**Kick-off: tomato harvesting robot for greenhouse rows**

Growers of cherry tomatoes can't find enough pickers. We will build a self-driving robot that picks ripe single fruit in the rows and brings it back to the path. We plan 50 a year.

**Where it runs.** In a row it rides on the heating pipes: 51 mm diameter, 550 mm between centres. At the concrete path their tops stand 20 to 30 mm above the floor. Inside the row the ground lies at least 50 mm below them. It must change between path and pipes by itself, reach 0.45 m/s on the pipes and 0.7 m/s on the path, and climb 1 in 15 fully loaded.

**Size and mass.** At most 1,500 mm long, 900 mm wide and 2,000 mm high, measured over everything as it travels. At most 150 kg without fruit.

**Picking.** Fruit is 22 to 32 mm across. It hangs 650 to 1,250 mm above the pipe tops, up to 700 mm from the middle between the pipes, on both sides. It must come off singly and unbruised. The picking end must carry 0.5 kg of fruit. The container on board is changed by hand; it and its support must bear 20 kg.

**Duty.** Seven hours on one charge.

**Surroundings.** Warm, humid air, dripping water and plant sap. Whatever touches fruit must be safe for food and come off for washing.

**People.** Workers share the path and the rows. Motion must stop before someone walking at 1.6 m/s reaches it (ISO 13855), with emergency stops to IEC 60204-1. Any low surface that invites a foot must bear 800 N. One person must be able to push a dead robot out of its row.

Processes and suppliers are open.

The designer's answer:

## What the row and the path ask for

The pipes fix the track. At the mass limit, with a full container, the robot weighs 150 + 20 = 170 kg. On 1 in 15, with 2 % rolling resistance, it needs 170 × 9.81 × (0.067 + 0.02) = 145 N. The arm must serve both sides over a height of 600 mm, from a body that is narrow enough to leave the rows free.

## One hub for pipe and path

Separate path wheels that swing down would have to lift 170 kg at the end of every row. A stepped hub needs no such mechanism. Each rear hub carries a 90 mm rail tyre beside a 110 mm flange, and a 140 mm floor tyre further out. The radii differ by 25 mm, the middle of the 20 to 30 mm step. In front run two flanged idlers for the pipes and two 50 mm castors for the path. The castors stand 345 mm from the middle, where they swivel clear of the pipes. The price is ground clearance: the flanges pass only 15 mm above the path.

Each rear wheel has a 100 W gearmotor and a 1:1 chain. The slope asks 145 × 0.07 / 2 = 5.1 N m per wheel; the motor gives 7 N m at 115 rpm. That is 0.54 m/s on the pipes and 0.84 m/s on the path. The wheels turn on fixed 25 mm stainless axles. About 520 N at a floor tyre, 189 mm outside its support, gives 520 × 189 / 1,534 = 64 MPa, and about 180 MPa with a worker's foot on the fender's rear end. Stainless 304 yields at about 205 MPa, so this load has to be worked out closely, or the steel be stronger.

## Upright axes, so weight hardly loads the joint motors

An arm with level axes would hold its own weight all day. I estimate the upper link at 2 kg, the forearm at 1.9 kg and the hand at 1.8 kg, plus 0.5 kg of fruit. Outstretched, that is about 26 N m at the shoulder. With three upright axes on a lift, this becomes a tilting moment in the bearing, and on level ground the motors only accelerate the arm.

The links are 260 and 295 mm long, and the belts' nose lies 244 mm beyond the wrist. The elbow stops 10 degrees short of straight, which leaves 797 mm of reach. The links pass under one another, so the elbow folds either way and serves both rows.

To reach full speed in 0.4 s, each joint moving alone and its rotor counted in, against the motors' peak:

- Shoulder, 180°/s: about 15 N m needed, 30 at peak.
- Elbow, 220°/s: about 6 N m needed, 15 at peak.
- Wrist, 300°/s: about 1.4 N m needed, 5 at peak.

All three use a hollow strain wave reducer and a frameless 50 mm motor. The shoulder has a size 20 unit, which takes 91 N m of tilt. The smaller elbow unit sees about 13 N m, which its supplier must confirm.

## The lift carries the weight

Carriage, arm and fruit come to about 10.6 kg, or 104 N. A 0.64 N m servo on a screw of 20 mm lead gives 2π × 0.64 × 0.9 / 0.02 = 181 N. The screw can run back, so the servo has a brake: 1.3 N m against a load of 0.33 N m.

The working stroke is 815 mm. Limit sensors trip 5 mm beyond it and rubber buffers stand 5 mm further on. Two profile rails with four blocks guide the carriage. With the arm forward they see about 50 N m, or 385 N per block at 65 mm spacing. The mast core is an aluminium extrusion that also ducts the cables.

## Taking one fruit at a time

A suction cup or a gripper must carry every fruit to the container. Two soft belts running against each other draw the fruit in and drop it into a hopper under the hand, so the arm travels once for about 50 fruit of 10 g.

The belts stand 20 mm apart and spread to 35 mm, each on a sprung finger. A spring of 0.48 N/mm presses with 7.2 N on a 22 mm fruit and 9.5 N on one of 32 mm. At a friction of 0.3, two belts pull a small fruit with only 2 × 0.3 × 7.2 = 4.3 N. Whether ripe fruit parts at that must be tried on the crop.

The hopper's floor is a trap door 156 mm long, over its full width, because a small outlet invites bridging. The hand goes down into the open bay and empties into a tray of 600 × 290 mm. To pick low fruit it goes out over the deck raised and then sinks, since the hopper would strike the deck.

## A fender that takes a boot

The low fenders look like steps. Formed plastic alone would give way, so each 3 mm ASA fender is bedded on a 3 mm aluminium backing that lies on four 8 mm steel ribs. A foot 300 mm from the middle bends a rib with 800 × 133 / 1,786 = 60 MPa. Beside the tyre openings I estimate about 110 MPa in the backing, still to be tested.

## Processes for fifty a year

The frame is welded from 40 mm steel tube and laser-cut plate. The long tubes have 5 mm walls, which take threads; the cross tubes have 3 mm. Walls, panels and mast covers are cut and bent sheet. Nose and tail are vacuum formed in ASA on one tool, so both have the same seam and 3 degrees of draft. Links are milled from aluminium billet, with troughs for boards and cables. Hopper, hand housing and link covers are laser sintered in PA12, which gives hollow shapes without tools. An epoxy paint approved for food seals the sintered parts that fruit touches.

Motors, reducers, bearings, rails, screw, chains, battery, cameras and switchgear are bought.

## Power, cables and stopping

A 48 V, 40 Ah battery holds 1,920 Wh. Seven hours at 220 W take 1,540 Wh, 80 % of it. It lies low between the axles.

The arm's cables rise inside the mast, run down an energy chain to the carriage, and pass through the hollow joints in guard tubes of 10.4 mm bore. One loop outside the hand feeds the hopper.

Four radars watch a ring of 2.5 m. With the robot standing, the need is 1.6 × 0.4 + 1.2 + 0.5 = 2.34 m: walking, a low field, and the arm beyond the fender. From the motors' 0.84 m/s it would stop in 0.3 m and about 0.7 s, which asks 1.6 × 0.7 + 1.2 + 0.3 = 2.6 m. So the controller holds the path speed to 0.7 m/s. From there it stops in 0.25 m at most and about 0.6 s, which asks 1.6 × 0.6 + 1.2 + 0.25 = 2.41 m. A safety relay stops all drives, then drops the contactors after 0.8 s.

## Building and servicing

The frame is welded and coated first. Running gear follows, then the mast, built up on the bench with rails, carriage and screw. Bay walls, electrics and battery come next, then head, arm and hand, and the covers last. The battery leaves upward through a 580 × 250 mm opening under the tray. Hopper and hand housing come off with four screws each. One screw frees a finger's foot, and its slackened belt slides off.

## Check against the brief

- **Size:** met; 1,332 of 1,500 mm over the stop buttons, 802 of 900 mm over the fender screws, 1,752 of 2,000 mm high.
- **Mass:** met on an estimate of 120 to 130 of 150 kg. To be weighed.
- **Pipes and path:** change by stepped hubs, to be tested at 20 and 30 mm. In the row, floor tyres and castors clear the ground by 50 − 25 = 25 mm.
- **Speed and slope:** met; 0.54 m/s on the pipes for 0.45 asked, the 0.7 m/s asked on the path, where the controller holds back the motors' 0.84, and 5.1 of 7 N m. Grip on wet pipes: to be tested.
- **Reach:** met; 797 mm to either side, for 700.
- **Picking height:** met; belt centres work 563 to 1,378 mm above the pipes, for 650 to 1,250.
- **Fruit size:** missed at 32 mm. The 20 to 35 mm gap holds it, but the mouth is 30 mm wide. It meets a 32 mm fruit at 17 degrees, so the belts draw that in by themselves only at a friction above 0.31, more than the 0.3 reckoned with. The nose rollers must stand far enough apart for a 32 mm mouth, on longer fingers so that the funnel gets no steeper; their room in the housing has to be worked out. To be tested, with clean parting and bruising.
- **0.5 kg at the hand:** met by motors and lift; the elbow reducer's tilt rating is to be confirmed.
- **20 kg in the tray:** met by the hatch under it, which sees about 5 MPa and yields at about 190; the bought tray, lifted by its hand holds, is to be tested. Filled level its 12 litres hold only about 7 kg of fruit, so it is changed more often.
- **Seven hours:** not shown; the 220 W are assumed and have to be measured. Aged to 80 %, the battery holds 1,536 Wh, just too little, so it needs more capacity or earlier renewal.
- **Moisture and washing:** hand parts come off and the bay's floor is sealed and drained; the mast's brush slot keeps leaves out, not humid air, so the boards are varnished. To be tested. Rails, ball screw and chains are plain steel and need rust protection.
- **Food contact:** belts and epoxy are specified for food; for the tray and the fruit sensor the suppliers must still declare it.
- **Stopping for people:** not shown yet; at 0.7 m/s 2.41 m are needed and 2.5 m watched, but on estimated stopping times, which must be measured to set the field; 0.84 m/s would need 2.6 m, so the controller doesn't allow it on the path. That, and the radars among moving leaves, are to be tested.
- **Emergency stops:** three buttons give a category 1 stop to IEC 60204-1. From 0.7 m/s the robot needs about 0.6 s to stand, so contactors that drop after 0.5 s would come too early. The safety relay's delay is set to 0.8 s, though a drive that ignores its stop then runs on 0.3 s longer; to be tested. At 0.7 m/s such a fault asks at least 1.6 × 0.8 + 1.2 + 0.56 = 3.04 m, more than is watched. This stays open: it takes drives with a monitored safe stop, or a wider field.
- **800 N foot:** met by the castors; at a fender's front end it puts about 1,100 N on one of them. A castor for 70 kg, or 690 N, would not bear that, so both are rated for 150 kg, or 1,470 N, at the same height and swivel radius; they are heavier and dearer. Elsewhere to be tested.
- **Pushing out:** a knob lifts both wheel brakes; the push is to be measured.

Two more risks remain. The arm joints have no brakes, so they would coast if the supply fails suddenly. Each joint's driver board therefore has a relay that falls shut without power and shorts the motor's windings; how far the arm still swings has to be measured. And the hand can strike the mast with the arm folded, as the forearm can with the upper link out to the side, so the controller refuses every move of shoulder, elbow or wrist that would bring either against it.

The model that follows still lacks the 32 mm mouth, and is not to be released before it has one.

design.py (build123d, millimetres) builds the pieces and their assembly, and ends with product, the parts list, where each made piece names the folder of its shop programs. Its other words: bodies: what moves as one, the first standing still; joins: how the copies of a body hold; joints: a tree, each at 0 in the pose drawn; stops: copies that meet at the end of a range; couples: gears, screws, belts and cables; rolls: how it runs on the floor; springs: their two ends; cables: drawn only; order: each copy with the way it comes from, and how far; show: about six seconds of the product at work; along: threaded on before the wire is fixed; bends: pressed aside as the other moves; carries: the load of its use; yearly: how many are made in a year; spec: the ratings, loads, sizes and flows of such a product; drives: what moves each axis; tools: tool points with their payload. Part 1 of 6:

FILE: design.py
"""Greenhouse tomato harvester: a pipe-rail base with a lift mast, a camera head, a folding three-joint arm and a belt hand."""

import math
from functools import cache

from build123d import *


ADD, SUB, COMMON = Mode.ADD, Mode.SUBTRACT, Mode.INTERSECT
UP, DOWN, FORE, AFT, NEAR, FAR = (0, 0, 1), (0, 0, -1), (-1, 0, 0), (1, 0, 0), (0, -1, 0), (0, 1, 0)
SIDES = (-1, 1)


def sin(a):
    return math.sin(math.radians(a))


def cos(a):
    return math.cos(math.radians(a))


def tan(a):
    return math.tan(math.radians(a))


def circle_of(d, count, z, start=0):
    """A bolt circle about the z axis."""
    return [(d / 2 * cos(start + 360 * k / count), d / 2 * sin(start + 360 * k / count), z) for k in range(count)]


# ---------------------------------------------------------------- standard sizes
PITCH = {2: 0.4, 2.5: 0.45, 3: 0.5, 4: 0.7, 5: 0.8, 6: 1, 8: 1.25, 12: 1, 22: 1}
CORE = {2: 1.6, 2.5: 2.05, 3: 2.5, 4: 3.3, 5: 4.2, 6: 5}  # tap drills
CLEAR = {2: 2.4, 2.5: 2.9, 3: 3.4, 4: 4.5, 5: 5.5, 6: 6.6, 8: 9}  # ISO 273 medium
CAP_HEAD = {2: (3.8, 1.5), 2.5: (4.5, 2), 3: (5.5, 2.5), 4: (7, 3), 5: (8.5, 4), 6: (10, 5), 8: (13, 6)}  # ISO 4762: head, key
BUTTON_HEAD = {3: (5.7, 2), 4: (7.6, 2.5), 5: (9.5, 3)}  # ISO 7380: head, key
BEARINGS = {"6005": (25, 32, 47, 12), "7001": (12, 17, 28, 8), "6000": (10, 15.1, 26, 8), "6802": (15, 17.9, 24, 5), "684": (4, 5.6, 9, 4),
            "MR74": (4, 5.1, 7, 2.5)}  # bore, between the rings, outside, width
TAPPING_PILOT, CLINCH_HOLE, INSERT = 2.3, 5.4, 4  # for 2.9 thread-forming screws in nylon, M4 self-clinching nuts and M3 heat-set inserts
PRESS, REAMED_OVER, STRETCH, LEAD_IN = 0.02, 0.03, 1.025, 0.5  # interference in metal, play of a reamed seat, oversize in rubber, chamfer of seats
EDGE_BREAK = 0.3  # chamfer of the cut edges that a hand meets

# ---------------------------------------------------------------- body and covers
BODY_Y, DECK_Z, CREASE_Z, SKIRT_Z = 170, 490, 192, 32
SHELL, RIM_R, RIM_W, SEAM_GAP = 3, 10, 20, 0.5
NOSE_X, NOSE_R, NOSE_CORNER, BAND_CORNER, BAND_EDGE, NOSE_DRAFT = 650, 400, 45, 6, 4, 3
NOSE_ROWS = [(CREASE_Z, 645, 420), (250, 631, 455), (310, 605, 510), (380, 570, 590), (440, 538, 670), (DECK_Z, 508, 730)]  # height, front, radius in plan
SEAM_X, SEAM_LEAN = 431, 20
SEAM = Plane((-SEAM_X, 0, DECK_Z), NEAR, (-1, 0, tan(SEAM_LEAN)))  # the rim of the nose; z is the way it is formed
TAB_DOWN, TAB_PITCH, TAB_SIZE, TAB_T = 152, 24, (44, 22), 4
SCREEN_SIZE, SCREEN_LEAN, VESA = (245, 152, 20), 26, 75
SCREEN_PAD = Plane((-561, 0, 370), NEAR, (-1, 0, tan(SCREEN_LEAN)))
SCREEN_SCREWS = [(u * VESA / 2, v * VESA / 2, -SHELL) for u in SIDES for v in SIDES]  # VESA 75
GLASS, GLASS_RISE = (222, 125), 7  # the frame is wider below
CLIP_PAD, CLIP_H = Plane((-617.5, 0, 283), NEAR, (-1, 0, tan(24))), 11  # the screw under the screen
BUTTON_PAD = Plane((-NOSE_X + 4.5, 0, 85), NEAR, FORE)
BUTTON_PLATE, BUTTON_PITCH, PANEL_HOLE = (108, 42, 1.5), 46, 22.5  # IEC 60947-5-1 panel holes
SOCKET_PITCH = 55  # isolator, the two brake releases and charge socket in the tail
SOCKET_U = [(k - 1.5) * SOCKET_PITCH for k in range(4)]
STAY_ANGLE, STAY_Z, STAY_T, STAY_X = 21, 79, 4, (455, 485)
FENDER_Y, FENDER_Z, FENDER_X, FENDER_SWEEP, FENDER_CORNER, FENDER_EDGE = 400, 138, 514, 23.5, 70, 14
FENDER_DRAFT = 3
FENDER_CROWN = [(BODY_Y - 80, CREASE_Z + 11), (BODY_Y, CREASE_Z), (FENDER_Y + 5, FENDER_Z)]  # y and z of the arc across a fender
# A fender bears a foot, 800 N: it is bedded on an aluminium backing, which lies on four ribs of the frame.
RIB_X, RIB_T, RIB_WELD, RIB_SCREW_Z, RIB_DROP_Y, END_RIB_Y = 160, 8, 5, (60, 100), 345, 360
BACKING_T, BACKING_R, BACKING_BED, BACKING_Y, BACKING_FLANGE, BACKING_SIDE_X, TYRE_WINDOW = 3, 4, 0.1, (177, 280, 385), 25, 466, 90
BAY_FRONT, BAY_REAR, BAY_FLOOR_Z, WALL_T, FLOOR_T = -355, 285, 312, 2, 3
FRONT_WING, REAR_WING, WING_Z, FOOT_SCREW = 32, 62, (250, 465), 19
FLOOR_SCREWS, FLOOR_SCREW_Z = (-237, 15, 250), 283
BAY_X, BASKET, BASKET_RUNNER, HAND_HOLD = (BAY_FRONT + BAY_REAR) / 2, (600, 290, 80), 3, (130, 45)  # the basket, and the sealed hatch under it
FLOOR_L, HATCH, HATCH_OPENING = BAY_REAR - BAY_FRONT - 8, (620, 288), (580, 250)
HATCH_SCREWS = [(u * x, v * y) for x, y in ((301, 100), (105, 135)) for u in SIDES for v in SIDES]
BASKET_GUIDE, BASKET_PLAY = (20, 20), 1.5  # four guides stand in the corners of the hand holds, and keep the basket's tag before its switch
BASKET_GUIDE_OFF = BASKET_GUIDE[0] / 2 + BASKET_PLAY
BASKET_GUIDES = [(u * (HAND_HOLD[0] / 2 - BASKET_GUIDE_OFF), v * (BASKET[1] / 2 - HAND_HOLD[1] + BASKET_GUIDE_OFF)) for u in SIDES for v in SIDES]
GASKET_T, GASKET_GAP, GASKET_OVER = 5, 3.5, 1  # free, squeezed, and pressed into each wall
DRAINS, DRAIN_D, SPOUT_L = [(-305, s * 152) for s in SIDES], 10, 20
VENT, VENT_PITCH, VENT_ROWS, VENT_AT = (32, 6), 12, 8, (135, 427)  # the computer's warm air leaves into the bay through louvres
RADAR, RADAR_X, RADAR_SCREW_Y, RADAR_BRACKET_T, RADAR_BRACKET_H = (110, 60, 35), 590, 25, 3, 32  # looks through the band of nose or tail
SIDE_RADAR_AT, SIDE_BRACKET_SCREWS = (85, 340, 75), (18, 36)  # one looks through each fender's skirt
BASKET_SWITCH_AT = (130, 345)  # y and z in the bay's front wall

# ---------------------------------------------------------------- frame and running gear
TUBE, TUBE_WALL, TAPPED_WALL, TUBE_R = 40, 3, 5, 6
FRAME_X, FRAME_Y, FRAME_Z = 500, BODY_Y - SHELL - TUBE / 2, 170
FRAME_TOP, FRAME_LOW, FRAME_IN = FRAME_Z + TUBE / 2, FRAME_Z - TUBE / 2, FRAME_Y - TUBE / 2
CROSS_X = (-300, 310, 420)
RIBS_X = [s * x for s in SIDES for x in (RIB_X, FRAME_X + RIB_T / 2)]
CASTOR_X, CASTOR_Y, CASTOR_H, CASTOR_WHEEL, CASTOR_TRAIL = -465, 345, 70, 50, 20  # a castor swivels clear of the pipe rail
CASTOR_PLATE, CASTOR_PLATE_T, CASTOR_HOLES = 64, 8, [(u * 24, v * 24) for u in SIDES for v in SIDES]
CASTOR_POST = FRAME_LOW - TUBE - CASTOR_PLATE_T - CASTOR_H
RAIL_SENSOR_X, RAIL_SENSOR_Z, RAIL_SENSOR_T = FRAME_X + RIB_T, 108, 20  # 200 ahead of the front wheels and 140 behind the rear ones; it stops from 0.54 m/s in 75
AXLE_D, AXLE_L, AXLE_CHAMFER, AXLE_Z, FRONT_AXLE, REAR_AXLE = 25, 764, 1, 70, -320, 380
PLATE_Y, PLATE_T, SUPPORT_PITCH = 156, 6, 56
CHAIN_PITCH, CHAIN_W, SPROCKET_TEETH, CHAIN_Y, SPROCKET_W = 9.525, 13.5, 26, 195, 5.3  # ISO 606 06B; its connecting link stands out 3.3 more
CHAIN_SPAN = 14 * CHAIN_PITCH
SPROCKET_R = CHAIN_PITCH / 2 / sin(180 / SPROCKET_TEETH)
SPROCKET_SCREWS = circle_of(60, 4, CHAIN_Y, 45)
SHROUD_D, SHROUD_Y = 69, CHAIN_Y + 8  # the hub under the chain's plates: ISO 606 allows 69.1 beside 26 teeth
SERVO_FACE, SERVO_PILOT, SERVO_PCD, SERVO_SHAFT, TENSION = 60, 50, 70, 14, 2
CHAIN_GUARD_R, CHAIN_GUARD_Y, CHAIN_GUARD_EARS = 49.5, 207, (-CHAIN_SPAN - 58, 76)
# Greenhouse pipe rail: 51 pipes at 550 centres. Their ends are let into the edge of the path, tops 20 to 30 above it; a rail at another height takes a ramp of 1 in 12 at most
GAUGE, TREAD, FLANGE_D, TYRE_D = 550, 90, 110, 140  # on the path the flanges are the lowest parts: they clear it by 15, and pass a crest of 6 degrees
TREAD_Y, TREAD_W, TYRE_Y, TYRE_W = GAUGE / 2 - 25, 56, 325, 40
PIPE_TOP, RAIL_SENSOR_GAP = AXLE_Z - TREAD / 2, 14
DRIVE_ENDS, IDLER_ENDS = (CHAIN_Y - 5, TYRE_Y + TYRE_W), (TREAD_Y - 22, TREAD_Y + TREAD_W)
TREAD_SEAT, TYRE_SEAT, COLLAR_W = 70, 66, 15
SUPPORT_PINCH, COLLAR_PINCH = (5, -16.5, 17.5), (5, 17.5, 8.5)  # under the heads of their clamp screws
BATTERY, BATTERY_X, BATTERY_Z = (380, 220, 190), -65, 48
TRAY_T, TRAY_SCREWS, STRAP_W = 2, (-220, 90), 40
PAD_T, PAD_GAP = 6, 4  # the foam under the strap, free and squeezed
STRAP_Z = BATTERY_Z + BATTERY[2] + PAD_GAP

# ---------------------------------------------------------------- electrics on the bay walls
UNITS = {  # width, height, depth, fins
    "computer": (220, 130, 60, 18), "router": (90, 60, 28, 0), "converter": (60, 60, 25, 6), "drive": (76, 84, 30, 7),
    "contactor": (44, 56, 60, 0), "fuse": (26, 56, 30, 0), "fuses": (56, 56, 40, 0), "precharge": (20, 56, 40, 0), "relay": (45, 56, 90, 0),
    "charge relay": (26, 56, 30, 0), "hub": (50, 60, 16, 0)}
FRONT_UNITS = [("computer", 0, 395), ("router", -95, 260), ("converter", 5, 260), ("converter", 95, 260)]  # kind, y, z
REAR_UNITS = [("drive", -112, 280), ("drive", -112, 390), ("drive", 112, 390)]
UNDER_UNITS = [(kind, y, 256) for kind, y in (("fuses", -68), ("fuse", -20), ("precharge", 5), ("contactor", 39), ("contactor", 85), ("relay", 132))]
CHARGE_RELAY_Y = 76  # on the bracket of the rear radar
EAR, EAR_T, TERMINAL, UPPER_STRIP = 6, 3, 10, 34
IO_BOARD, IO_AT, IO_STANDOFF, PCB_T = (80, 100), (112, 268), 8, 1.6
IO_HOLES = [(u * (IO_BOARD[0] / 2 - 4), v * (IO_BOARD[1] / 2 - 4)) for u in SIDES for v in SIDES]
IO_PLUGS = {"supply": (-20, -42), "computer": (0, -42), "arm": (20, -42), "front rail": (-31, -18), "rear rail": (-31, -4),
            "start": (31, -18), "charger": (31, -4), "drives": (31, 10), "relay": (31, 26)}

# ---------------------------------------------------------------- mast and lift
MAST_FRONT, MAST_REAR, MAST_Y, MAST_TOP, MAST_R, MAST_T = 306, 430, 51, 1752, 6.5, 1.5
SLOT_W, SLOT_Z, STRIP_W, STRIP_T = 44, (776, 1698), 33, 1.5
LIFT_STROKE, OVERTRAVEL = (-275, 540), 10  # it works within the stroke; the limit sensors trip 5 beyond it, and the buffers stand 10 beyond it
LIFT_RANGE = (LIFT_STROKE[0] - OVERTRAVEL, LIFT_STROKE[1] + OVERTRAVEL)
STOP_BOX, STOP_BOX_AT, STOP_BOX_EAR, STOP_BOX_LEAD = (40, 60, 40), (22, 1150), 38, (-8, -22)  # a stop button at hand height behind the mast
# all inside the mast
CORE_REAR, CORE_FACE, CORE_Y, CORE_Z, CORE_RIB = MAST_REAR - MAST_T, 396.5, 49, (240, 1700), (350, 4.5)
CORE_WALLS = (6, 5, 9)  # front, rear, sides
SPINE_Y, SPINE_H, SPINE_FIT = 16.5, 1.5, 0.025  # a rib between the milled seats: the rails lie against it, and motor bracket and thrust block sit astride it
POST, POST_TOP, GUSSET_T = (122, 8), 430, 6
MAST_BOLTS, SPACER = [(s * 28, z) for z in (265, 400) for s in SIDES], (16, 27.5)  # the spacers keep the bolts from crushing the box
SPACER_X = CORE_REAR - CORE_WALLS[1] - SPACER[1]
COVER_SCREWS = [(22, z) for z in (520, 900, 1280, 1660)]
RAIL_Y, RAIL_Z, RAIL_PITCH, RAIL_H, BLOCK_H, BLOCK_HOLES = 24, (655, 1635), 60, 12.5, 24, 26  # size 15 profile rail
RAIL_SCREWS = [(s * RAIL_Y, z) for s in SIDES for z in range(RAIL_Z[0] + 10, RAIL_Z[1], RAIL_PITCH)]
BLOCK_Z = (980, 1045)
SCREW_X, SCREW_LEAD, NUT_D, NUT_PCD, NUT_SEAT = 339, 20, 28, 38, 29  # 16 x 20 ball screw; the nut finds its place in the seat before it is tightened
THRUST_PROUD = 0.2  # the retainer bears on the outer ring, not on the block
COUPLING_PINCH = [(3.5, 10.8, 6.5), (3.5, 10.8, 33.5)]
BRACKET_Z, THRUST_Z, BRACKET_H, BRACKET_EAR, LIFT_RELEASE_Z = 546, 621, 24, 14, -85
BRACKET_SCREWS = [(s * 37, z) for s in SIDES for z in (6, 18)]
RETAINER_T, RETAINER_SCREWS = 3, circle_of(40, 4, BRACKET_H, 45)
BUMPER_X, BUMPER_D, BUMPER_H, BUMPER_STUD, TOP_T = 370, 20, 20, 10, 12  # a buffer gives 12 at full speed and thrust; the slot leaves 26 below and 22 above
TOP_SCREWS = [(x, s * (CORE_Y - CORE_WALLS[2] / 2)) for x in (404, 420) for s in SIDES]
CAP_SCREWS, CAP_SEAT = [(378, s * 38) for s in SIDES], 12
DUCT, DROP, DUCT_D = (413, 6), (319, 38), 16  # where the cables leave the core, and where they enter the energy chain
CARRIER, CARRIER_WALL, CARRIER_END, CARRIER_EAR, CARRIER_BEND_Z = (16.5, 19), 2.5, 25, 3, 912  # the energy chain hangs in a U of radius DROP[1], in front of the screw
CARRIER_TOP_SCREWS, CARRIER_SIDE_SCREWS = [(x, DROP[1]) for x in (334, 346)], [(SCREW_X, z) for z in (7, 18)]
GUIDE, GUIDE_T, GUIDE_X, GUIDE_Z = 18, 2, 328.5, (700, 1690)  # the angles that keep its legs in their lanes
CARRIAGE_Z, CARRIAGE_T, CARRIAGE_Y = (950, 1130), 12, 42
LIMIT_HEAD, LIMIT_OFF, LIMIT_HOLE = 8, 10, 6  # a limit sensor trips when the carriage plate's edge is over the middle of its head, which lies that far beyond its screw
LIMIT_GAP = 1  # from that head to the aluminium plate
LIMIT_TRIPS = [edge + end + s * OVERTRAVEL / 2 for s, edge, end in zip(SIDES, CARRIAGE_Z, LIFT_STROKE)]
LIMIT_Z = [z - s * LIMIT_OFF for s, z in zip(SIDES, LIMIT_TRIPS)]
CARRIAGE_X = CORE_FACE - BLOCK_H - CARRIAGE_T
BLOCK_SCREWS = [(s * RAIL_Y + u * BLOCK_HOLES / 2, z + v * BLOCK_HOLES / 2) for s in SIDES for z in BLOCK_Z for u in SIDES for v in SIDES]

# ---------------------------------------------------------------- arm
SHOULDER_X, UPPER_L, FORE_L = 140, 260, 295
ELBOW_X, WRIST_X = SHOULDER_X - UPPER_L, SHOULDER_X - UPPER_L + FORE_L
BEAM_Z, UPPER_Z, FORE_Z, HAND_Z = 1075, 992, 931, 919  # undersides of beam and links, top of the hand
SHOULDER_RANGE, ELBOW_RANGE, WRIST_RANGE, OVERRUN = 110, 170, 170, 3
WRIST_MIDDLE = 160  # its range lies about the outstretched hand that picks, and just takes in the folded one
RATIOS, REDUCER_SIZES = {"shoulder": 100, "elbow": 80, "wrist": 50}, {"shoulder": 20, "elbow": 14, "wrist": 14}
LINK_W, LINK_H, LINK_BAND, LINK_FLOOR, LINK_WALL_H, LINK_CORE, COVER_T, COVER_EDGE = 76, 57, 16, 6, 46, 70.4, 2.5, 5
NECK_D, LINK_SCREW_Z = 68, 33
# inside the links
TROUGH_Y, TROUGH_START, POCKET_R, LEDGE_Z, CAVITY_D, CAP_D, CAP_L, CAP_T, CAP_SINK = 31, 46, 6.5, 10, 52, 70, 35, 2, 4
CAP_HOLES, CABLE_SLOT_Z, WEEP_D = [(-30, 0), (36, -18), (36, 18)], 30, 4
DRIVER, DRIVER_PITCH, DRIVER_LEDGE = (84, 56), (76, 48), 8
DRIVER_HOLES = [(u * DRIVER_PITCH[0] / 2, v * DRIVER_PITCH[1] / 2) for u in SIDES for v in SIDES]
DRIVER_PLUGS = {"motor": (-20, 21), "power out": (12, 21), "power in": (25, 21), "encoder": (-21, -23), "extra": (-2, -23), "bus out": (13, -23), "bus in": (25, -23)}
UPPER_BOARD_X, FORE_BOARD_X, HEAD_BOARD_X = 140, 165, 94
# one joint module, from the face that its reducer sits on
REDUCER_D, REDUCER_H, REDUCER_PILOT, OUTPUT_D, OUTPUT_Z, OUTPUT_WEB = 70, 11, 56, 49, -8, 7
# The shoulder's unit is a size 20 of the cup type: as wide as the flat size 14 of elbow and wrist, but 30 high. It bears 28 N m, 57 at peak, and 91 of tilt
SHOULDER_RISE, WAVE_D, SHOULDER_WAVE_D = 11, 37, 49
MODULE_SCREWS, OUTPUT_SCREWS = circle_of(64, 6, 0, 30), circle_of(42, 6, 0, 30)
ROTOR_BORE, STATOR_D, STACK_Z, HOUSING_TOP, LEAD_HOLE = 13, 50, (13, 25), 34, (14.5, 12)
WINDING, WINDING_H, WINDING_RELIEF = (36, 47), 2, 48.5  # the winding heads at both ends of the stack; the housing clears the upper one by 0.75 round it and 1 above it
WAVE_Z, WAVE_SCREWS, ENCODER_SCREWS = (1, 9), circle_of(23, 3, 17), circle_of(38, 4, HOUSING_TOP, 90)[:3]
# A wave washer presses the rotor up with 60 N, through both bearings, against the housing's shoulder: twice the wave generator's thrust. It is flat after 0.25
RING_SHOULDER, ROTOR_SPACER_H, WASHER, WASHER_GAP, WASHER_PRESS = 17.4, 1.5, (19.5, 23.7), 0.5, 0.2
STOP_R, STOP_D, STOP_OUT, TRACK_R, TRACK_DEPTH = 32, 4, 3.5, 29, 4
GUARD_D, GUARD_BORE, GUARD_TOP, GUARD_BUSH_D = 12, 10.4, 38.5, 14  # its bore passes the finished leads, whose largest plug is 9 across
GUARD_FOOT, GUARD_FLANGE = 14, 23.6
ISO_PCD, ISO_PILOT, SPIGOT_H, DOWEL_FIT = 31.5, 20, 2.5, 5 + REAMED_OVER  # ISO 9409-1-31.5-4-M5
ISO_SCREWS = circle_of(ISO_PCD, 4, 0, 45)

# ---------------------------------------------------------------- camera head, from the shoulder axis and the beam's underside
HEAD_FRONT, HEAD_REAR, HEAD_BEND, HEAD_Y, HEAD_REAR_Y, HEAD_BOW, HEAD_CORNER, HEAD_EDGE = -328, 163, -195, 70, 44, 14, 9, 6
HEAD_FLOOR_T, HEAD_T, HEAD_LEAN = 5, 2.5, 13
HEAD_ROOF = [(-345, 92), (-200, 99), (-20, 92), (180, 78)]
CAMERA_X, CAMERA_Z, CAMERA, LAMP, LAMP_OFF, BEZEL = -253, 47, (26, 78, 25), (16, 58, 25), 31, (102, 100, 3)
CAMERA_FACE = Plane((CAMERA_X, HEAD_Y + (CAMERA_Z + HEAD_FLOOR_T) * tan(HEAD_LEAN), CAMERA_Z), FORE, (0, 1, -tan(HEAD_LEAN)))
# inside the head
CAMERA_BACK, CAMERA_BRACKET_T = -23, 2
CAMERA_SCREWS = [(u, v * 20, CAMERA_BACK - CAMERA_BRACKET_T) for u in (-LAMP_OFF, 0, LAMP_OFF) for v in SIDES]
CAMERA_FEET = [(CAMERA_X + u * 28, 24) for u in SIDES]
BEAM_H, BEAM_WALL_H, BEAM_NOSE, BEAM_REAR, TONGUE, TONGUE_RELIEF, NUT_BLOCK = 52, 38, -58, 150, 20, 12, (176, 26)
BEAM_Y, TIE_AT, BUNDLE_Z, HUB_X = 44, (155, 30), BEAM_WALL_H + 6, -130
RELIEF_X, RELIEF_Y = 144, SLOT_W / 2 + 3  # beam, floor and shell keep 25 from the slot's lower end: a finger's gap by ISO 13854
BEZEL_SCREWS = [(s * 47, 0, 0) for s in SIDES]
BEAM_SCREWS = [(s * 20, z) for z in (23, 43) for s in SIDES]
HEAD_FLOOR_SCREWS = [(x, s * 12) for x in (-48, 115) for s in SIDES]
HEAD_BOSSES = [(x, s * y) for x, y in ((-313, 40), (-170, 60), (100, 41)) for s in SIDES]

# ---------------------------------------------------------------- hand, from the wrist axis and its top; +x is toward the fruit
HAND_FRONT, HAND_REAR_R, HAND_TAPER, HAND_H, HAND_CORNER, HAND_PLATE_T, HAND_T, HAND_FLOOR = 246, 33, 90, 104, 10, 8, 2.5, 6
BELT_T, BELT_Z, MOUTH_X = 1, (-91.5, -21.5), 238
HAND_SCREWS, HAND_SCREW_Z, HAND_SINK = [(0, HAND_REAR_R), (226, LINK_W / 2)], -11.8, 0.3
HOPPER_Y, HOPPER_T, HOPPER_X, HOPPER_R = 35, 2, (54, 241), 8
LIP, LIP_ROOT_Z, HOPPER_SLOPE, POD_X, POD_Z, POD_SEAM = (308, -202), -186, 12, -20, -184, (1.5, 0.6)
LOOP_D, LOOP_HOLE, HAND_CABLE_Z, POD_SOCKET, POD_PLUG_H = 7, 14, -20, (38, 21.5), 30
# inside the hand
# Behind the knee the belts run parallel, 20 apart, and hold fruit of 22 to 32 with 7.2 to 9.5 N for 40 past the end of the stalk's notch. Then it falls into the hopper.
EXIT_AT, KNEE_AT, NOSE_AT, NOTCH_X, FINGER_TRAVEL = (178, 16), (218, 16), (238, 21), 218, 7.5
FINGER_Z, FINGER_R, FINGER_ARM, FINGER_PAD_Y = (-97, -16), 6.5, 4.5, (8.5, 23.5)
SLIDE_AT, SLIDE_RAIL, SLIDE_BLOCK, SLIDE_HOLES, SLIDE_RAIL_SCREWS = (199, 16), (7, 70, 4.8), (17, 22.5), (12, 8), (-30, 0, 30)  # size 7 miniature rail
SLIDE_SCREWS, SLIDE_SEAT_Z, SLIDE_RAIL_SINK = [(u * SLIDE_HOLES[0] / 2, v * SLIDE_HOLES[1] / 2) for u in SIDES for v in SIDES], -18.6, 2.3
LUG_X, LUG_Z, SHUT_Y, OPEN_Y = (208.5, 217.5), -15.5, 4, 30  # lugs of the hand plate stop each finger at both ends, and seat its spring
SPRING_AT, SPRING_SEAT_Y, SPRING_D, SPRING_WIRE, SPRING_COILS, SPRING_FREE = (213, -12.7), 6, 5.6, 0.6, 19, 38
# The rollers are ten belts thick and crowned. Two jack screws take each nose roller 3 back, to fit the belt slack, and up to 2 on, to tension and track it
ROLLER_D, CROWN, CROWN_L, JOURNAL, FLAT = 10, 0.3, 20, 4, 1.5
ROLLER_Z, TAKE_UP, JACK_L, JACK_FLOOR, SPINDLE_D, NOSE_BORE = (-92, -21), (-3, 2), 12, -6.5, 5, 6
FINGER_WAY = Vector(*NOSE_AT) - Vector(*EXIT_AT)
FOOT_DOWELS, FOOT_SCREW_AT, FOOT_DOWEL, FOOT_SINK = (21, 46), 34, (3, 8), 2  # along the line from the drive roller to the nose roller
FOOT_PLAY, FOOT_SLOT = 0.2, 1
JACK_Z = (FINGER_Z[0] + FINGER_ARM / 2, FINGER_Z[1] - FINGER_ARM / 2)
# Motor and gears lie behind the fruit's way and run dry; two round belts reach over it to the rollers
GEAR_MODULE, GEAR_TEETH, GEAR_Z, GEAR_X, BACKLASH = 1, 24, (-21, -16), 112, 0.2
MOTOR_AT, IDLER_AT = [(GEAR_X, s * GEAR_MODULE * GEAR_TEETH / 2) for s in (1, -1)]
PULLEY_D, PULLEY_Z, PULLEY_PITCH, GROOVE_D, CORD_D = 19, (-15, -9), 18, 4, 3
CORD_Z = sum(PULLEY_Z) / 2
CASE_X, CASE_WALL, SHELF_Z, HAND_BOARD_X, HAND_BOARD_Z = (94, 130), 3, (-28, -24), 58, -31
CASE_SCREWS, CASE_SCREW_Z = [(x, s * y) for x, y in ((32, 24), (104, 30)) for s in SIDES], -23  # their heads are sunk, 4.5 clear of the board's pins
BELT_MOTOR_SCREWS = circle_of(17, 3, 0, 60)
HOPPER_SCREWS, HOPPER_SCREW_Z, INSERT_Y = (80, 205), -112, HOPPER_Y - HOPPER_T - 0.1
FLAP_AT, FLAP_T, FLAP_KNUCKLE, FLAP_PIN, FLAP_RANGE = (231, -163), 1, (5, 27.5), (2, 10), 70
# The chute's whole floor is a trap door, which turns down about an axis along the far wall. Its servo lies in the pod, behind a bulkhead in the seam's plane
GATE_OFF, GATE_H, GATE_L, GATE_T, GATE_GAP, GATE_RANGE = 10, 9.5, 158, 3, 0.5, 90  # the axis lies that far from the wall and above the floor's underside
GATE_PIN, GATE_LUG, GATE_LUG_L, GATE_LUG_TAPER, FLAP_NOTCH = (3, 12), 5.5, 8, 40, (17, 11)
GATE_SERVO_L, HORN_D, HORN_T, HORN_SCREWS = 26, 16, 4, [(-5.5, 0), (5.5, 0)]
GATE_SERVO_SCREWS = [(-GATE_OFF, v, w) for v in (-2, 20) for w in (-7, -24)]
FRUIT_SENSOR_AT, FRUIT_SENSOR_L = (30, 16), 22


# ================================================================ features that many pieces use
def seat(at, way, along=None):
    """The place of something that bears on a face at that point and stands out along way."""
    return Location(Plane(at, along, way) if along else Plane(at, z_dir=way))


def bore(points, way, d, depth, mode=SUB):
    """Round holes into a face that looks along way."""
    with Locations(*[seat(p, way) for p in points]):
        Cylinder(d / 2, depth, align=(Align.CENTER, Align.CENTER, Align.MAX), mode=mode)


def lead_in(points, way, d, size=LEAD_IN):
    """Chamfers the mouths of holes."""
    with Locations(*[seat(p, way) for p in points]):
        Cone(d / 2, d / 2 + size, size, align=(Align.CENTER, Align.CENTER, Align.MAX), mode=SUB)


def register(points, way, d, depth):
    """Bores that centre something, with their lead-in."""
    bore(points, way, d, depth)
    lead_in(points, way, d)


def boss(points, way, d, height):
    """Round bosses that stand on a face."""
    with Locations(*[seat(p, way) for p in points]):
        Cylinder(d / 2, height, align=(Align.CENTER, Align.CENTER, Align.MIN))


def blind_tap(points, way, m, depth):
    """Blind tapped holes, drilled three pitches deeper."""
    bore(points, way, m, depth)
    bore(points, way, CORE[m], depth + 3 * PITCH[m])


def block(x0, x1, y0, y1, z0, z1, mode=ADD):
    with Locations(((x0 + x1) / 2, (y0 + y1) / 2, (z0 + z1) / 2)):
        Box(abs(x1 - x0), abs(y1 - y0), abs(z1 - z0), mode=mode)


def level(z):
    return Plane.XY.offset(z)


def outline(plane, points):
    """A closed outline; a third number rounds that corner."""
    with BuildSketch(plane) as sketch:
        Polygon(*[p[:2] for p in points], align=None)
        for x, y, r in (p for p in points if len(p) > 2):
            fillet(sketch.vertices().sort_by_distance((x, y, 0))[0], r)
    return sketch.sketch


def mirrored(points):
    """The whole outline from its half on the +y side."""
    return [*points, *[(p[0], -p[1], *p[2:]) for p in reversed(points) if p[1]]]


def pocket(x0, x1, y0, y1, z0, z1, r, mode=SUB):
    """A rectangle with round corners, between two heights."""
    extrude(outline(level(z0), [(x0, y0, r), (x1, y0, r), (x1, y1, r), (x0, y1, r)]), z1 - z0, mode=mode)


def chamfered(profile):
    """A lathe profile of (diameter, z) with its chamfers, the third numbers, worked in."""
    out = []
    for before, here, after in zip([profile[-1], *profile], profile, [*profile[1:], profile[0]]):
        if len(here) == 2:
            out.append(here)
            continue
        for other in (before, after):
            share = here[2] / math.hypot((other[0] - here[0]) / 2, other[1] - here[1])
            out.append((here[0] + share * (other[0] - here[0]), here[1] + share * (other[1] - here[1])))
    return out


def turned(profile, mode=ADD):
    """Revolves a lathe profile about z."""
    revolve(outline(Plane.XZ, [(d / 2, z) for d, z in chamfered(profile)]), Axis.Z, mode=mode)


def ring(inner, outer, z0, z1, mode=ADD):
    turned([(inner, z0), (outer, z0), (outer, z1), (inner, z1)], mode)


def strip(plane, line, t, r):
    """The section of bent sheet about its middle line, with inside radius r."""
    line = [Vector(*p) for p in line]
    ways = [(b - a).normalized() for a, b in zip(line, line[1:])]
    faces = {1: [], -1: []}
    for k, p in enumerate(line):
        a, b = ways[max(k - 1, 0)], ways[min(k, len(ways) - 1)]
        across, turn = Vector(-(a + b).Y, (a + b).X) / (1 + a.dot(b)), a.cross(b).Z
        for s in faces:
            q = p + across * (s * t / 2)
            faces[s].append((q.X, q.Y, r if s * turn > 0 else r + t) if turn else (q.X, q.Y))
    return outline(plane, faces[1] + faces[-1][::-1])


def flange(a, b, back, way, height, t, r):
    """Bends a flange along way on the outer corner line a to b; the web lies toward back and ends r + t + 1 short of that line."""
    a, b, back = Vector(a), Vector(b), Vector(back).normalized()
    plane = Plane(a, back, back.cross(Vector(way)))
    extrude(strip(plane, [(r + t + 1.5, t / 2), (t / 2, t / 2), (t / 2, height)], t, r), (b - a).length, dir=(b - a).normalized())


def on(plane, points):
    """Points of a plane's own coordinates, in the piece's."""
    return [plane.from_local_coords(Vector(*p)) for p in points]


# ================================================================ frame: MAG welded
def box_tube(length, wall=TUBE_WALL):
    with BuildSketch(Plane.YZ) as section:
        RectangleRounded(TUBE, TUBE, TUBE_R)
        RectangleRounded(TUBE - 2 * wall, TUBE - 2 * wall, TUBE_R - wall, mode=SUB)
    extrude(section.sketch, length / 2, both=True)


def make_long_tube():
    with BuildPart() as tube:
        box_tube(2 * FRAME_X, TAPPED_WALL)
        bore([(s * x, TUBE / 2, 0) for s in SIDES for x in STAY_X], FAR, 5, TUBE)
        bore([(x, 0, TUBE / 2) for x in (BAY_FRONT - FOOT_SCREW, BATTERY_X, BAY_REAR + FOOT_SCREW)], UP, 5, TAPPED_WALL)
        bore([(x, 0, -TUBE / 2) for x in TRAY_SCREWS], DOWN, 5, TAPPED_WALL)
    return tube.part


def make_cross_tube():
    with BuildPart() as tube:
        box_tube(2 * FRAME_IN)
        bore([(0, 0, -TUBE / 2)], DOWN, 6, TUBE_WALL)  # vent and drain
    return tube.part


def make_outrigger():
    with BuildPart() as tube:
        box_tube(2 * CASTOR_Y + TUBE)
        for s in SIDES:  # bevelled to pass under the fenders
            split(bisect_by=Plane((s * CASTOR_Y, 0, 0), z_dir=(-s, 0, -1)))
    return tube.part


def make_castor_post():
    with BuildPart() as tube:
        box_tube(CASTOR_POST)
    return tube.part


def axle_holes():
    bore([(0, 0, PLATE_T)], UP, AXLE_D + 1, PLATE_T)
    bore([(s * SUPPORT_PITCH / 2, 0, PLATE_T) for s in SIDES], UP, 6, PLATE_T)


def make_front_axle_plate():
    high = FRAME_LOW - AXLE_Z
    with BuildPart() as plate:
        extrude(outline(Plane.XY, [(-42, -26, 14), (42, -26, 14), (55, high), (-55, high)]), PLATE_T)
        axle_holes()
    return plate.part


def make_rear_axle_plate():
    high, low, front, rear = FRAME_LOW - AXLE_Z, -38, CHAIN_GUARD_EARS[0] - 8, CHAIN_GUARD_EARS[1] + 8
    with BuildPart() as plate:
        extrude(outline(Plane.XY, [(front, low, 8), (rear, low, 14), (rear, high), (front, high)]), PLATE_T)
        axle_holes()
        bore([(x, s * 10, PLATE_T) for x in CHAIN_GUARD_EARS for s in SIDES], UP, 4, PLATE_T)
        with BuildSketch():  # the gearmotor slides in its slots to tension the chain
            with Locations((-CHAIN_SPAN, 0)):
                SlotCenterToCenter(2 * TENSION, SERVO_PILOT + 0.5)
                Rectangle(SERVO_SHAFT + 6, 50, align=(Align.CENTER, Align.MAX))
                with PolarLocations(SERVO_PCD / 2, 4, 45, rotate=False):
                    SlotCenterToCenter(2 * TENSION, 6)
        extrude(amount=PLATE_T, mode=SUB)
    return plate.part


def make_castor_plate():
    with BuildPart() as plate:
        with BuildSketch():
            RectangleRounded(CASTOR_PLATE, CASTOR_PLATE, 6)
            Circle(5, mode=SUB)  # vent and drain of the post
        extrude(amount=CASTOR_PLATE_T)
        bore([(x, y, 0) for x, y in CASTOR_HOLES], DOWN, 6, CASTOR_PLATE_T)
    return plate.part


def make_mast_post():
    with BuildPart() as post:
        extrude(outline(Plane.XY, [(-POST[0] / 2, 0), (POST[0] / 2, 0), (POST[0] / 2, POST_TOP - FRAME_TOP), (-POST[0] / 2, POST_TOP - FRAME_TOP)]), POST[1])
        bore([(y, z - FRAME_TOP, POST[1]) for y, z in MAST_BOLTS], UP, CLEAR[8], POST[1])
    return post.part


def make_mast_gusset():
    toe, high = CROSS_X[1] - 14 - CORE_REAR, POST_TOP - FRAME_TOP - 10
    with BuildPart() as gusset:
        extrude(outline(Plane.XY, [(toe, 0), (0, 0), (0, high), (-20, high, 5), (toe, 15, 5)]), GUSSET_T)
    return gusset.part


# ================================================================ running gear; wheels are drawn along z from the robot's middle
def make_axle():
    with BuildPart() as axle:
        Cylinder(AXLE_D / 2, AXLE_L)
        chamfer(axle.edges().filter_by(GeomType.CIRCLE), AXLE_CHAMFER)
    return axle.part


def hub_bore(ends):
    seat_d, width = BEARINGS["6005"][2] - PRESS, BEARINGS["6005"][3]
    return [(seat_d, ends[1], 0.5), (seat_d, ends[1] - width), (40, ends[1] - width), (40, ends[0] + width), (seat_d, ends[0] + width), (seat_d, ends[0], 0.5)]


RAIL_FLANGE = [(70, TREAD_Y - 10), (FLANGE_D, TREAD_Y - 10, 1), (FLANGE_D, TREAD_Y - 4), (TREAD + 4, TREAD_Y), (TREAD_SEAT, TREAD_Y)]
DRIVE_HUB = [(52, DRIVE_ENDS[0], 0.5), (52, CHAIN_Y), (SHROUD_D, CHAIN_Y, 0.5), (SHROUD_D, SHROUD_Y), (70, SHROUD_Y + 1), *RAIL_FLANGE,
             (TREAD_SEAT, TYRE_Y, 0.5), (TYRE_SEAT, TYRE_Y), (TYRE_SEAT, DRIVE_ENDS[1], 1), *hub_bore(DRIVE_ENDS)]
IDLER_HUB = [(70, IDLER_ENDS[0], 1), *RAIL_FLANGE, (TREAD_SEAT, IDLER_ENDS[1], 1), *hub_bore(IDLER_ENDS)]


def make_drive_hub():
    with BuildPart() as hub:
        turned(DRIVE_HUB)
        blind_tap(SPROCKET_SCREWS, DOWN, 5, 12.5)
    return hub.part


def make_idler_hub():
    with BuildPart() as hub:
        turned(IDLER_HUB)
    return hub.part


def make_tyre(inner, outer, start, width):
    with BuildPart() as tyre:
        ring(inner, outer, start, start + width)
        fillet(tyre.edges().filter_by(GeomType.CIRCLE).group_by(SortBy.RADIUS)[-1], 3)
    return tyre.part


def sprocket_teeth():
    with BuildSketch(level(CHAIN_Y - SPROCKET_W)) as teeth:
        Circle(SPROCKET_R + 2)
        with PolarLocations(SPROCKET_R, SPROCKET_TEETH, 180 / SPROCKET_TEETH):
            Circle(3.2, mode=SUB)
    extrude(teeth.sketch, SPROCKET_W)


def make_wheel_sprocket():
    with BuildPart() as sprocket:
        sprocket_teeth()
        bore([(0, 0, CHAIN_Y)], UP, 52.05, SPROCKET_W)
        bore(SPROCKET_SCREWS, UP, CLEAR[5], SPROCKET_W)
    return sprocket.part


def make_motor_sprocket():
    with BuildPart() as sprocket:
        sprocket_teeth()
        boss([(0, 0, CHAIN_Y - 22)], UP, 36, 20)
        bore([(0, 0, CHAIN_Y)], UP, SERVO_SHAFT, 22)
        block(-2.5, 2.5, 0, 9.3, CHAIN_Y - 22, CHAIN_Y, SUB)  # DIN 6885 keyway
        bore([(18, 0, CHAIN_Y - 14)], AFT, 5, 14)
    return sprocket.part


def make_chain():
    with BuildPart() as chain:
        for inner, z0, z1, mode in ((SPROCKET_R - 4, (SPROCKET_W - CHAIN_W) / 2, (SPROCKET_W + CHAIN_W) / 2, ADD), (SPROCKET_R - 4.5, -0.3, SPROCKET_W + 0.3, SUB)):
            with BuildSketch(level(z0)):
                SlotCenterToCenter(CHAIN_SPAN, 2 * (SPROCKET_R + (4 if mode == ADD else 2.02)))
                SlotCenterToCenter(CHAIN_SPAN, 2 * inner, mode=SUB)
            extrude(amount=z1 - z0, mode=mode)
    return chain.part


def make_chain_guard():
    """Half of the case round a chain; its mate is its mirror image."""
    root = PLATE_Y + PLATE_T
    with BuildPart() as guard:
        pocket(CHAIN_GUARD_EARS[0] - 7, CHAIN_GUARD_EARS[1] + 7, 0.2, 18, root, root + 4, 3, ADD)
        for wall, mode in ((0, ADD), (2.5, SUB)):
            with BuildSketch(level(root)):
                SlotCenterPoint((-(CHAIN_SPAN + TENSION) / 2, 0), (0, 0), 2 * (CHAIN_GUARD_R - wall))
            extrude(amount=CHAIN_GUARD_Y - wall - root, mode=mode)
        block(-250, 100, 0.2, -60, root, CHAIN_GUARD_Y, SUB)
        bore([(0, 0, CHAIN_GUARD_Y)], UP, 74, 3)
        bore([(x, 10, root + 4) for x in CHAIN_GUARD_EARS], UP, CLEAR[4], 4)
    return guard.part


def make_chain_guard_mate():
    with BuildPart() as guard:
        add(mirror(make_chain_guard(), Plane.XZ, mode=Mode.PRIVATE))
    return guard.part


def servo_case(length, flange_t, hole):
    """A 60 mm servo frame that hangs below its flange at z = 0."""
    pocket(-SERVO_FACE / 2, SERVO_FACE / 2, -SERVO_FACE / 2, SERVO_FACE / 2, -flange_t, 0, 4, ADD)
    with BuildSketch(level(-length)) as body:
        Rectangle(SERVO_FACE, SERVO_FACE)
        chamfer(body.vertices(), 17.5)
    extrude(body.sketch, length - flange_t)
    boss([(0, 0, 0)], UP, SERVO_PILOT - 0.04, 3)
    bore(circle_of(SERVO_PCD, 4, 0, 45), UP, hole, flange_t)
    bore([(0, 0, 3)], UP, SERVO_SHAFT + 0.1, 33)


def make_gearmotor_case():
    with BuildPart() as case:
        servo_case(152, 12, 5)
        block(-12, 12, 29, 42, -125, -100)  # plug
        block(-6, 6, -42, -29, -148, -136)  # release of the brake, for a Bowden cable
    return case.part


def make_gearmotor_shaft():
    with BuildPart() as shaft:
        boss([(0, 0, -29.9)], UP, SERVO_SHAFT, 29.9 + CHAIN_Y - PLATE_Y)
        block(-2.5, 2.5, 0, 9, CHAIN_Y - PLATE_Y - 21, CHAIN_Y - PLATE_Y - 1)  # key
    return shaft.part


def pinch(point, m, z0, z1):
    """The slit of a clamping hub, and the hole for the screw that draws it shut along x."""
    x, y, z = point
    block(-0.75, 0.75, 0, 2 * y, z0, z1, SUB)
    bore([(x + 20, y, z)], AFT, CAP_HEAD[m][0] + 0.5, 20)
    bore([point], AFT, CLEAR[m], x)
    bore([point], AFT, m, 30)


def make_axle_support():
    with BuildPart() as support:
        with BuildSketch():
            SlotOverall(SUPPORT_PITCH + 14, 22)
        extrude(amount=10)
        boss([(0, 0, 0)], UP, 42, 25)
        bore([(0, 0, 25)], UP, AXLE_D, 25)
        bore([(s * SUPPORT_PITCH / 2, 0, 10) for s in SIDES], UP, CLEAR[6], 10)
        pinch(SUPPORT_PINCH, 4, 0, 25)
    return support.part


def make_collar():
    with BuildPart() as collar:
        turned([(AXLE_D, 0), (31, 0), (31, 2), (45, 2, 0.5), (45, COLLAR_W, 0.5), (AXLE_D, COLLAR_W)])
        pinch(COLLAR_PINCH, 4, 0, COLLAR_W)
    return collar.part


def make_castor_top():
    with BuildPart() as top:
        pocket(-30, 30, -30, 30, CASTOR_H - 3, CASTOR_H, 6, ADD)
        boss([(0, 0, CASTOR_H - 9)], UP, 42, 6)
        boss([(0, 0, CASTOR_H - 15)], UP, 12, 6)
        bore([(x, y, CASTOR_H) for x, y in CASTOR_HOLES], UP, CLEAR[6], 3)
    return top.part


def make_castor_fork():
    hub = CASTOR_WHEEL / 2
    with BuildPart() as fork:
        extrude(outline(Plane.XZ, [(-CASTOR_TRAIL - 10, hub - 8, 6), (-CASTOR_TRAIL + 6, hub - 8, 6), (14, CASTOR_H - 15), (-16, CASTOR_H - 15)]), 14, both=True)
        block(-50, 50, -10.5, 10.5, 0, CASTOR_H - 17, SUB)
        ring(12.1, 44, CASTOR_H - 17, CASTOR_H - 9.05)
        bore([(0, 0, CASTOR_H)], UP, 12.1, 15.1)
        boss([(-CASTOR_TRAIL, -14, hub)], FAR, 8, 28)
    return fork.part


def make_castor_wheel():
    return make_tyre(8.1, CASTOR_WHEEL, -10, 20)


def make_rail_sensor():
    with BuildPart() as sensor:
        pocket(-15, 15, PIPE_TOP + RAIL_SENSOR_GAP - RAIL_SENSOR_Z, 20, 0, RAIL_SENSOR_T, 3, ADD)
        bore([(0, s * 8, 0) for s in SIDES], DOWN, CLEAR[4], RAIL_SENSOR_T)
    return sensor.part


# ================================================================ battery
def make_battery():
    with BuildPart() as battery:
        pocket(-BATTERY[0] / 2, BATTERY[0] / 2, -BATTERY[1] / 2, BATTERY[1] / 2, 0, BATTERY[2], 10, ADD)
        chamfer(battery.faces().sort_by(Axis.Z)[0].edges(), 3)
        block(BATTERY[0] / 2 - 70, BATTERY[0] / 2 - 20, -66, -30, BATTERY[2], BATTERY[2] + 22)  # plug
        for s in SIDES:  # handles
            extrude(strip(Plane.YZ.offset(s * 90), [(-60, BATTERY[2]), (-60, BATTERY[2] + 37), (60, BATTERY[2] + 37), (60, BATTERY[2])], 10, 6), 10, both=True)
    return battery.part


def hat(z_web, z_feet):
    """The section that goes round the battery and ends on the long tubes."""
    y = BATTERY[1] / 2 + 3
    return strip(Plane.YZ, [(-FRAME_Y - 15, z_feet), (-y, z_feet), (-y, z_web), (y, z_web), (y, z_feet), (FRAME_Y + 15, z_feet)], TRAY_T, TRAY_T)


def make_battery_tray():
    low, end = BATTERY_Z - TRAY_T, BATTERY[0] / 2 + 1 + TRAY_T
    with BuildPart() as tray:
        extrude(hat(low + TRAY_T / 2, FRAME_LOW - TRAY_T / 2), end - 2 * TRAY_T - 1, both=True)
        for s in SIDES:
            flange((s * end, -80, low), (s * end, 80, low), (-s, 0, 0), UP, 25, TRAY_T, TRAY_T)
        bore([(x - BATTERY_X, s * FRAME_Y, FRAME_LOW) for x in TRAY_SCREWS for s in SIDES], UP, 6.6, TRAY_T)
        bore([(u * 110, v * 55, BATTERY_Z) for u in (-1, 0, 1) for v in SIDES], UP, 60, TRAY_T)  # drains
    return tray.part


def make_battery_strap():
    with BuildPart() as strap:
        extrude(hat(STRAP_Z + TRAY_T / 2, FRAME_TOP + TRAY_T / 2), STRAP_W / 2, both=True)
        bore([(0, s * FRAME_Y, FRAME_TOP + TRAY_T) for s in SIDES], UP, 6.6, TRAY_T)
    return strap.part


def make_battery_pad():
    with BuildPart() as pad:
        Box(STRAP_W - 4, BATTERY[1] - 20, PAD_T, align=(Align.CENTER, Align.CENTER, Align.MAX))
    return pad.part


# ================================================================ bay and electrics
def unit_ears(kind):
    width, height, _, _ = UNITS[kind]
    return [(u, v * (height / 2 + EAR)) for u in ((-width / 2 + 15, width / 2 - 15) if width > 100 else (0,)) for v in SIDES]


def make_unit(kind):
    """A bought electrical unit on two ears, with its terminal strip low on its face."""
    width, height, depth, fins = UNITS[kind]
    with BuildPart() as unit:
        block(-width / 2, width / 2, -height / 2 - 2 * EAR, height / 2 + 2 * EAR, 0, EAR_T)
        pocket(-width / 2, width / 2, -height / 2, height / 2, 2, depth, 2, ADD)
        for v in (0, UPPER_STRIP) if kind == "relay" else (0,):
            block(-width / 2 + 3, width / 2 - 3, v - height / 2 + 3, v - height / 2 + 19, depth, depth + TERMINAL)
        if fins:
            with Locations((0, 12, depth)), GridLocations((width - 12) / fins, 0, fins, 1):
                Box((width - 12) / fins / 2, height - 24, 12, mode=SUB)
        bore([(u, v, EAR_T) for u, v in unit_ears(kind)], UP, CLEAR[4], EAR_T)
    return unit.part

def bay_wall(deck, wing, way, units):
    """An end wall of the bay with its deck, wings and feet, which all point along +x from the bay's face."""
    half, inset = BODY_Y - SHELL, 2 * WALL_T + 1
    low, deck_y = FRAME_TOP + inset, BODY_Y - RIM_W - SEAM_GAP
    web = [(DECK_Z - inset, half - inset), (low, half - inset), (low, FRAME_IN), (low + 15, FRAME_IN - 5)]
    extrude(outline(Plane.YZ, [(y, z) for z, y in mirrored(web)]), WALL_T)
    flange((0, -deck_y, DECK_Z), (0, deck_y, DECK_Z), DOWN, AFT, deck, WALL_T, WALL_T)
    for s in SIDES:
        flange((0, s * half, low + 10), (0, s * half, DECK_Z - 14), (0, -s, 0), AFT, wing, WALL_T, WALL_T)
        flange((0, s * (FRAME_IN + 4), FRAME_TOP), (0, s * (half - 8), FRAME_TOP), UP, AFT, FOOT_SCREW + 11, WALL_T, WALL_T)
        bore([(wing - 14, s * half, z) for z in WING_Z], (0, s, 0), CLINCH_HOLE, WALL_T)
        bore([(FOOT_SCREW, s * FRAME_Y, FRAME_TOP)], DOWN, 6.6, WALL_T)
    bore([(WALL_T, way * y + u, z + v) for kind, y, z in units for u, v in unit_ears(kind)], AFT, CLINCH_HOLE, WALL_T)


def make_front_wall():
    with BuildPart() as wall:
        bay_wall(SEAM_X - SEAM_GAP + BAY_FRONT, FRONT_WING, -1, FRONT_UNITS)
        with BuildSketch(Plane.YZ), Locations((0, VENT_AT[1])), GridLocations(2 * VENT_AT[0], VENT_PITCH, 2, VENT_ROWS):
            SlotOverall(*VENT)
        extrude(amount=WALL_T, mode=SUB)
        bore([(WALL_T, -BASKET_SWITCH_AT[0], BASKET_SWITCH_AT[1])], AFT, PANEL_HOLE, WALL_T)
    return wall.part


def make_rear_wall():
    with BuildPart() as wall:
        bay_wall(SEAM_X - SEAM_GAP - BAY_REAR, REAR_WING, 1, REAR_UNITS + UNDER_UNITS)
        pocket(MAST_FRONT + 1 - BAY_REAR, 200, 1 - MAST_Y, MAST_Y - 1, DECK_Z - WALL_T, DECK_Z, 4)
        bore([(WALL_T, IO_AT[0] + u, IO_AT[1] + v) for u, v in IO_HOLES], AFT, 4.2, WALL_T)
    return wall.part


def make_bay_floor():
    half, (length, width) = BODY_Y - SHELL, HATCH_OPENING
    line = [(-half + FLOOR_T / 2, -42), (-half + FLOOR_T / 2, -FLOOR_T / 2), (half - FLOOR_T / 2, -FLOOR_T / 2), (half - FLOOR_T / 2, -42)]
    with BuildPart() as floor:
        extrude(strip(Plane.YZ, line, FLOOR_T, 4), FLOOR_L / 2, both=True)
        pocket(-length / 2, length / 2, -width / 2, width / 2, -FLOOR_T, 0, 15)
        bore([(x, y, 0) for x, y in HATCH_SCREWS], UP, CLINCH_HOLE, FLOOR_T)
        for s in SIDES:
            bore([(x - BAY_X, s * half, FLOOR_SCREW_Z - BAY_FLOOR_Z) for x in FLOOR_SCREWS], (0, s, 0), CLINCH_HOLE, FLOOR_T)
        bore([(x, y, 0) for x, y in DRAINS], UP, DRAIN_D, FLOOR_T)
    return floor.part


def make_bay_gasket():
    """Seals the hatch, and the floor against the bay's four walls."""
    x, y, (length, width) = (BAY_REAR - BAY_FRONT) / 2 + GASKET_OVER, BODY_Y - SHELL + GASKET_OVER, HATCH_OPENING
    with BuildPart() as gasket:
        pocket(-x, x, -y, y, 0, GASKET_T, 2, ADD)
        pocket(-length / 2, length / 2, -width / 2, width / 2, 0, GASKET_T, 15)
        bore([(x, y, 0) for x, y in HATCH_SCREWS], DOWN, 6, GASKET_T)
        bore([(x, y, 0) for x, y in DRAINS], DOWN, DRAIN_D + 6, GASKET_T)
    return gasket.part


def make_drain_spout():
    with BuildPart() as spout:
        turned([(6, -SPOUT_L), (8, -SPOUT_L), (DRAIN_D * STRETCH, -5), (DRAIN_D * STRETCH, 0), (DRAIN_D + 4, 0), (DRAIN_D + 4, 1, 0.4), (6, 1)])
    return spout.part


def make_louvre():
    """A hood over each vent, open below."""
    half, high = VENT[0] / 2, VENT_ROWS * VENT_PITCH / 2 + 4
    with BuildPart() as louvre:
        pocket(-half - 6, half + 6, -high, high, 0, 1, 3, ADD)
        for k in range(VENT_ROWS):
            y = (k - (VENT_ROWS - 1) / 2) * VENT_PITCH
            extrude(outline(Plane.YZ, [(y - 4, 1), (y + 5.5, 1), (y - 4, 8)]), half + 1, both=True)
            extrude(outline(Plane.YZ, [(y - 4, 0), (y + 4, 0), (y + 4, 1), (y - 4, 6.9)]), half, both=True, mode=SUB)
    return louvre.part


def make_deck_seal():
    """Sticks under the edge of the rear deck; the side panel's rim presses its lip down."""
    edge, deck, rim = BODY_Y - RIM_W - SEAM_GAP, DECK_Z - WALL_T, DECK_Z - SHELL + 0.3
    section = [(edge - 10, deck), (edge - 10, deck - 2), (edge + 7, rim - 2), (edge + 7, rim), (edge + SEAM_GAP, rim), (edge, deck)]
    with BuildPart() as seal:
        extrude(outline(Plane.YZ, section), (SEAM_X - BAY_REAR) / 2 - 5, both=True)
    return seal.part
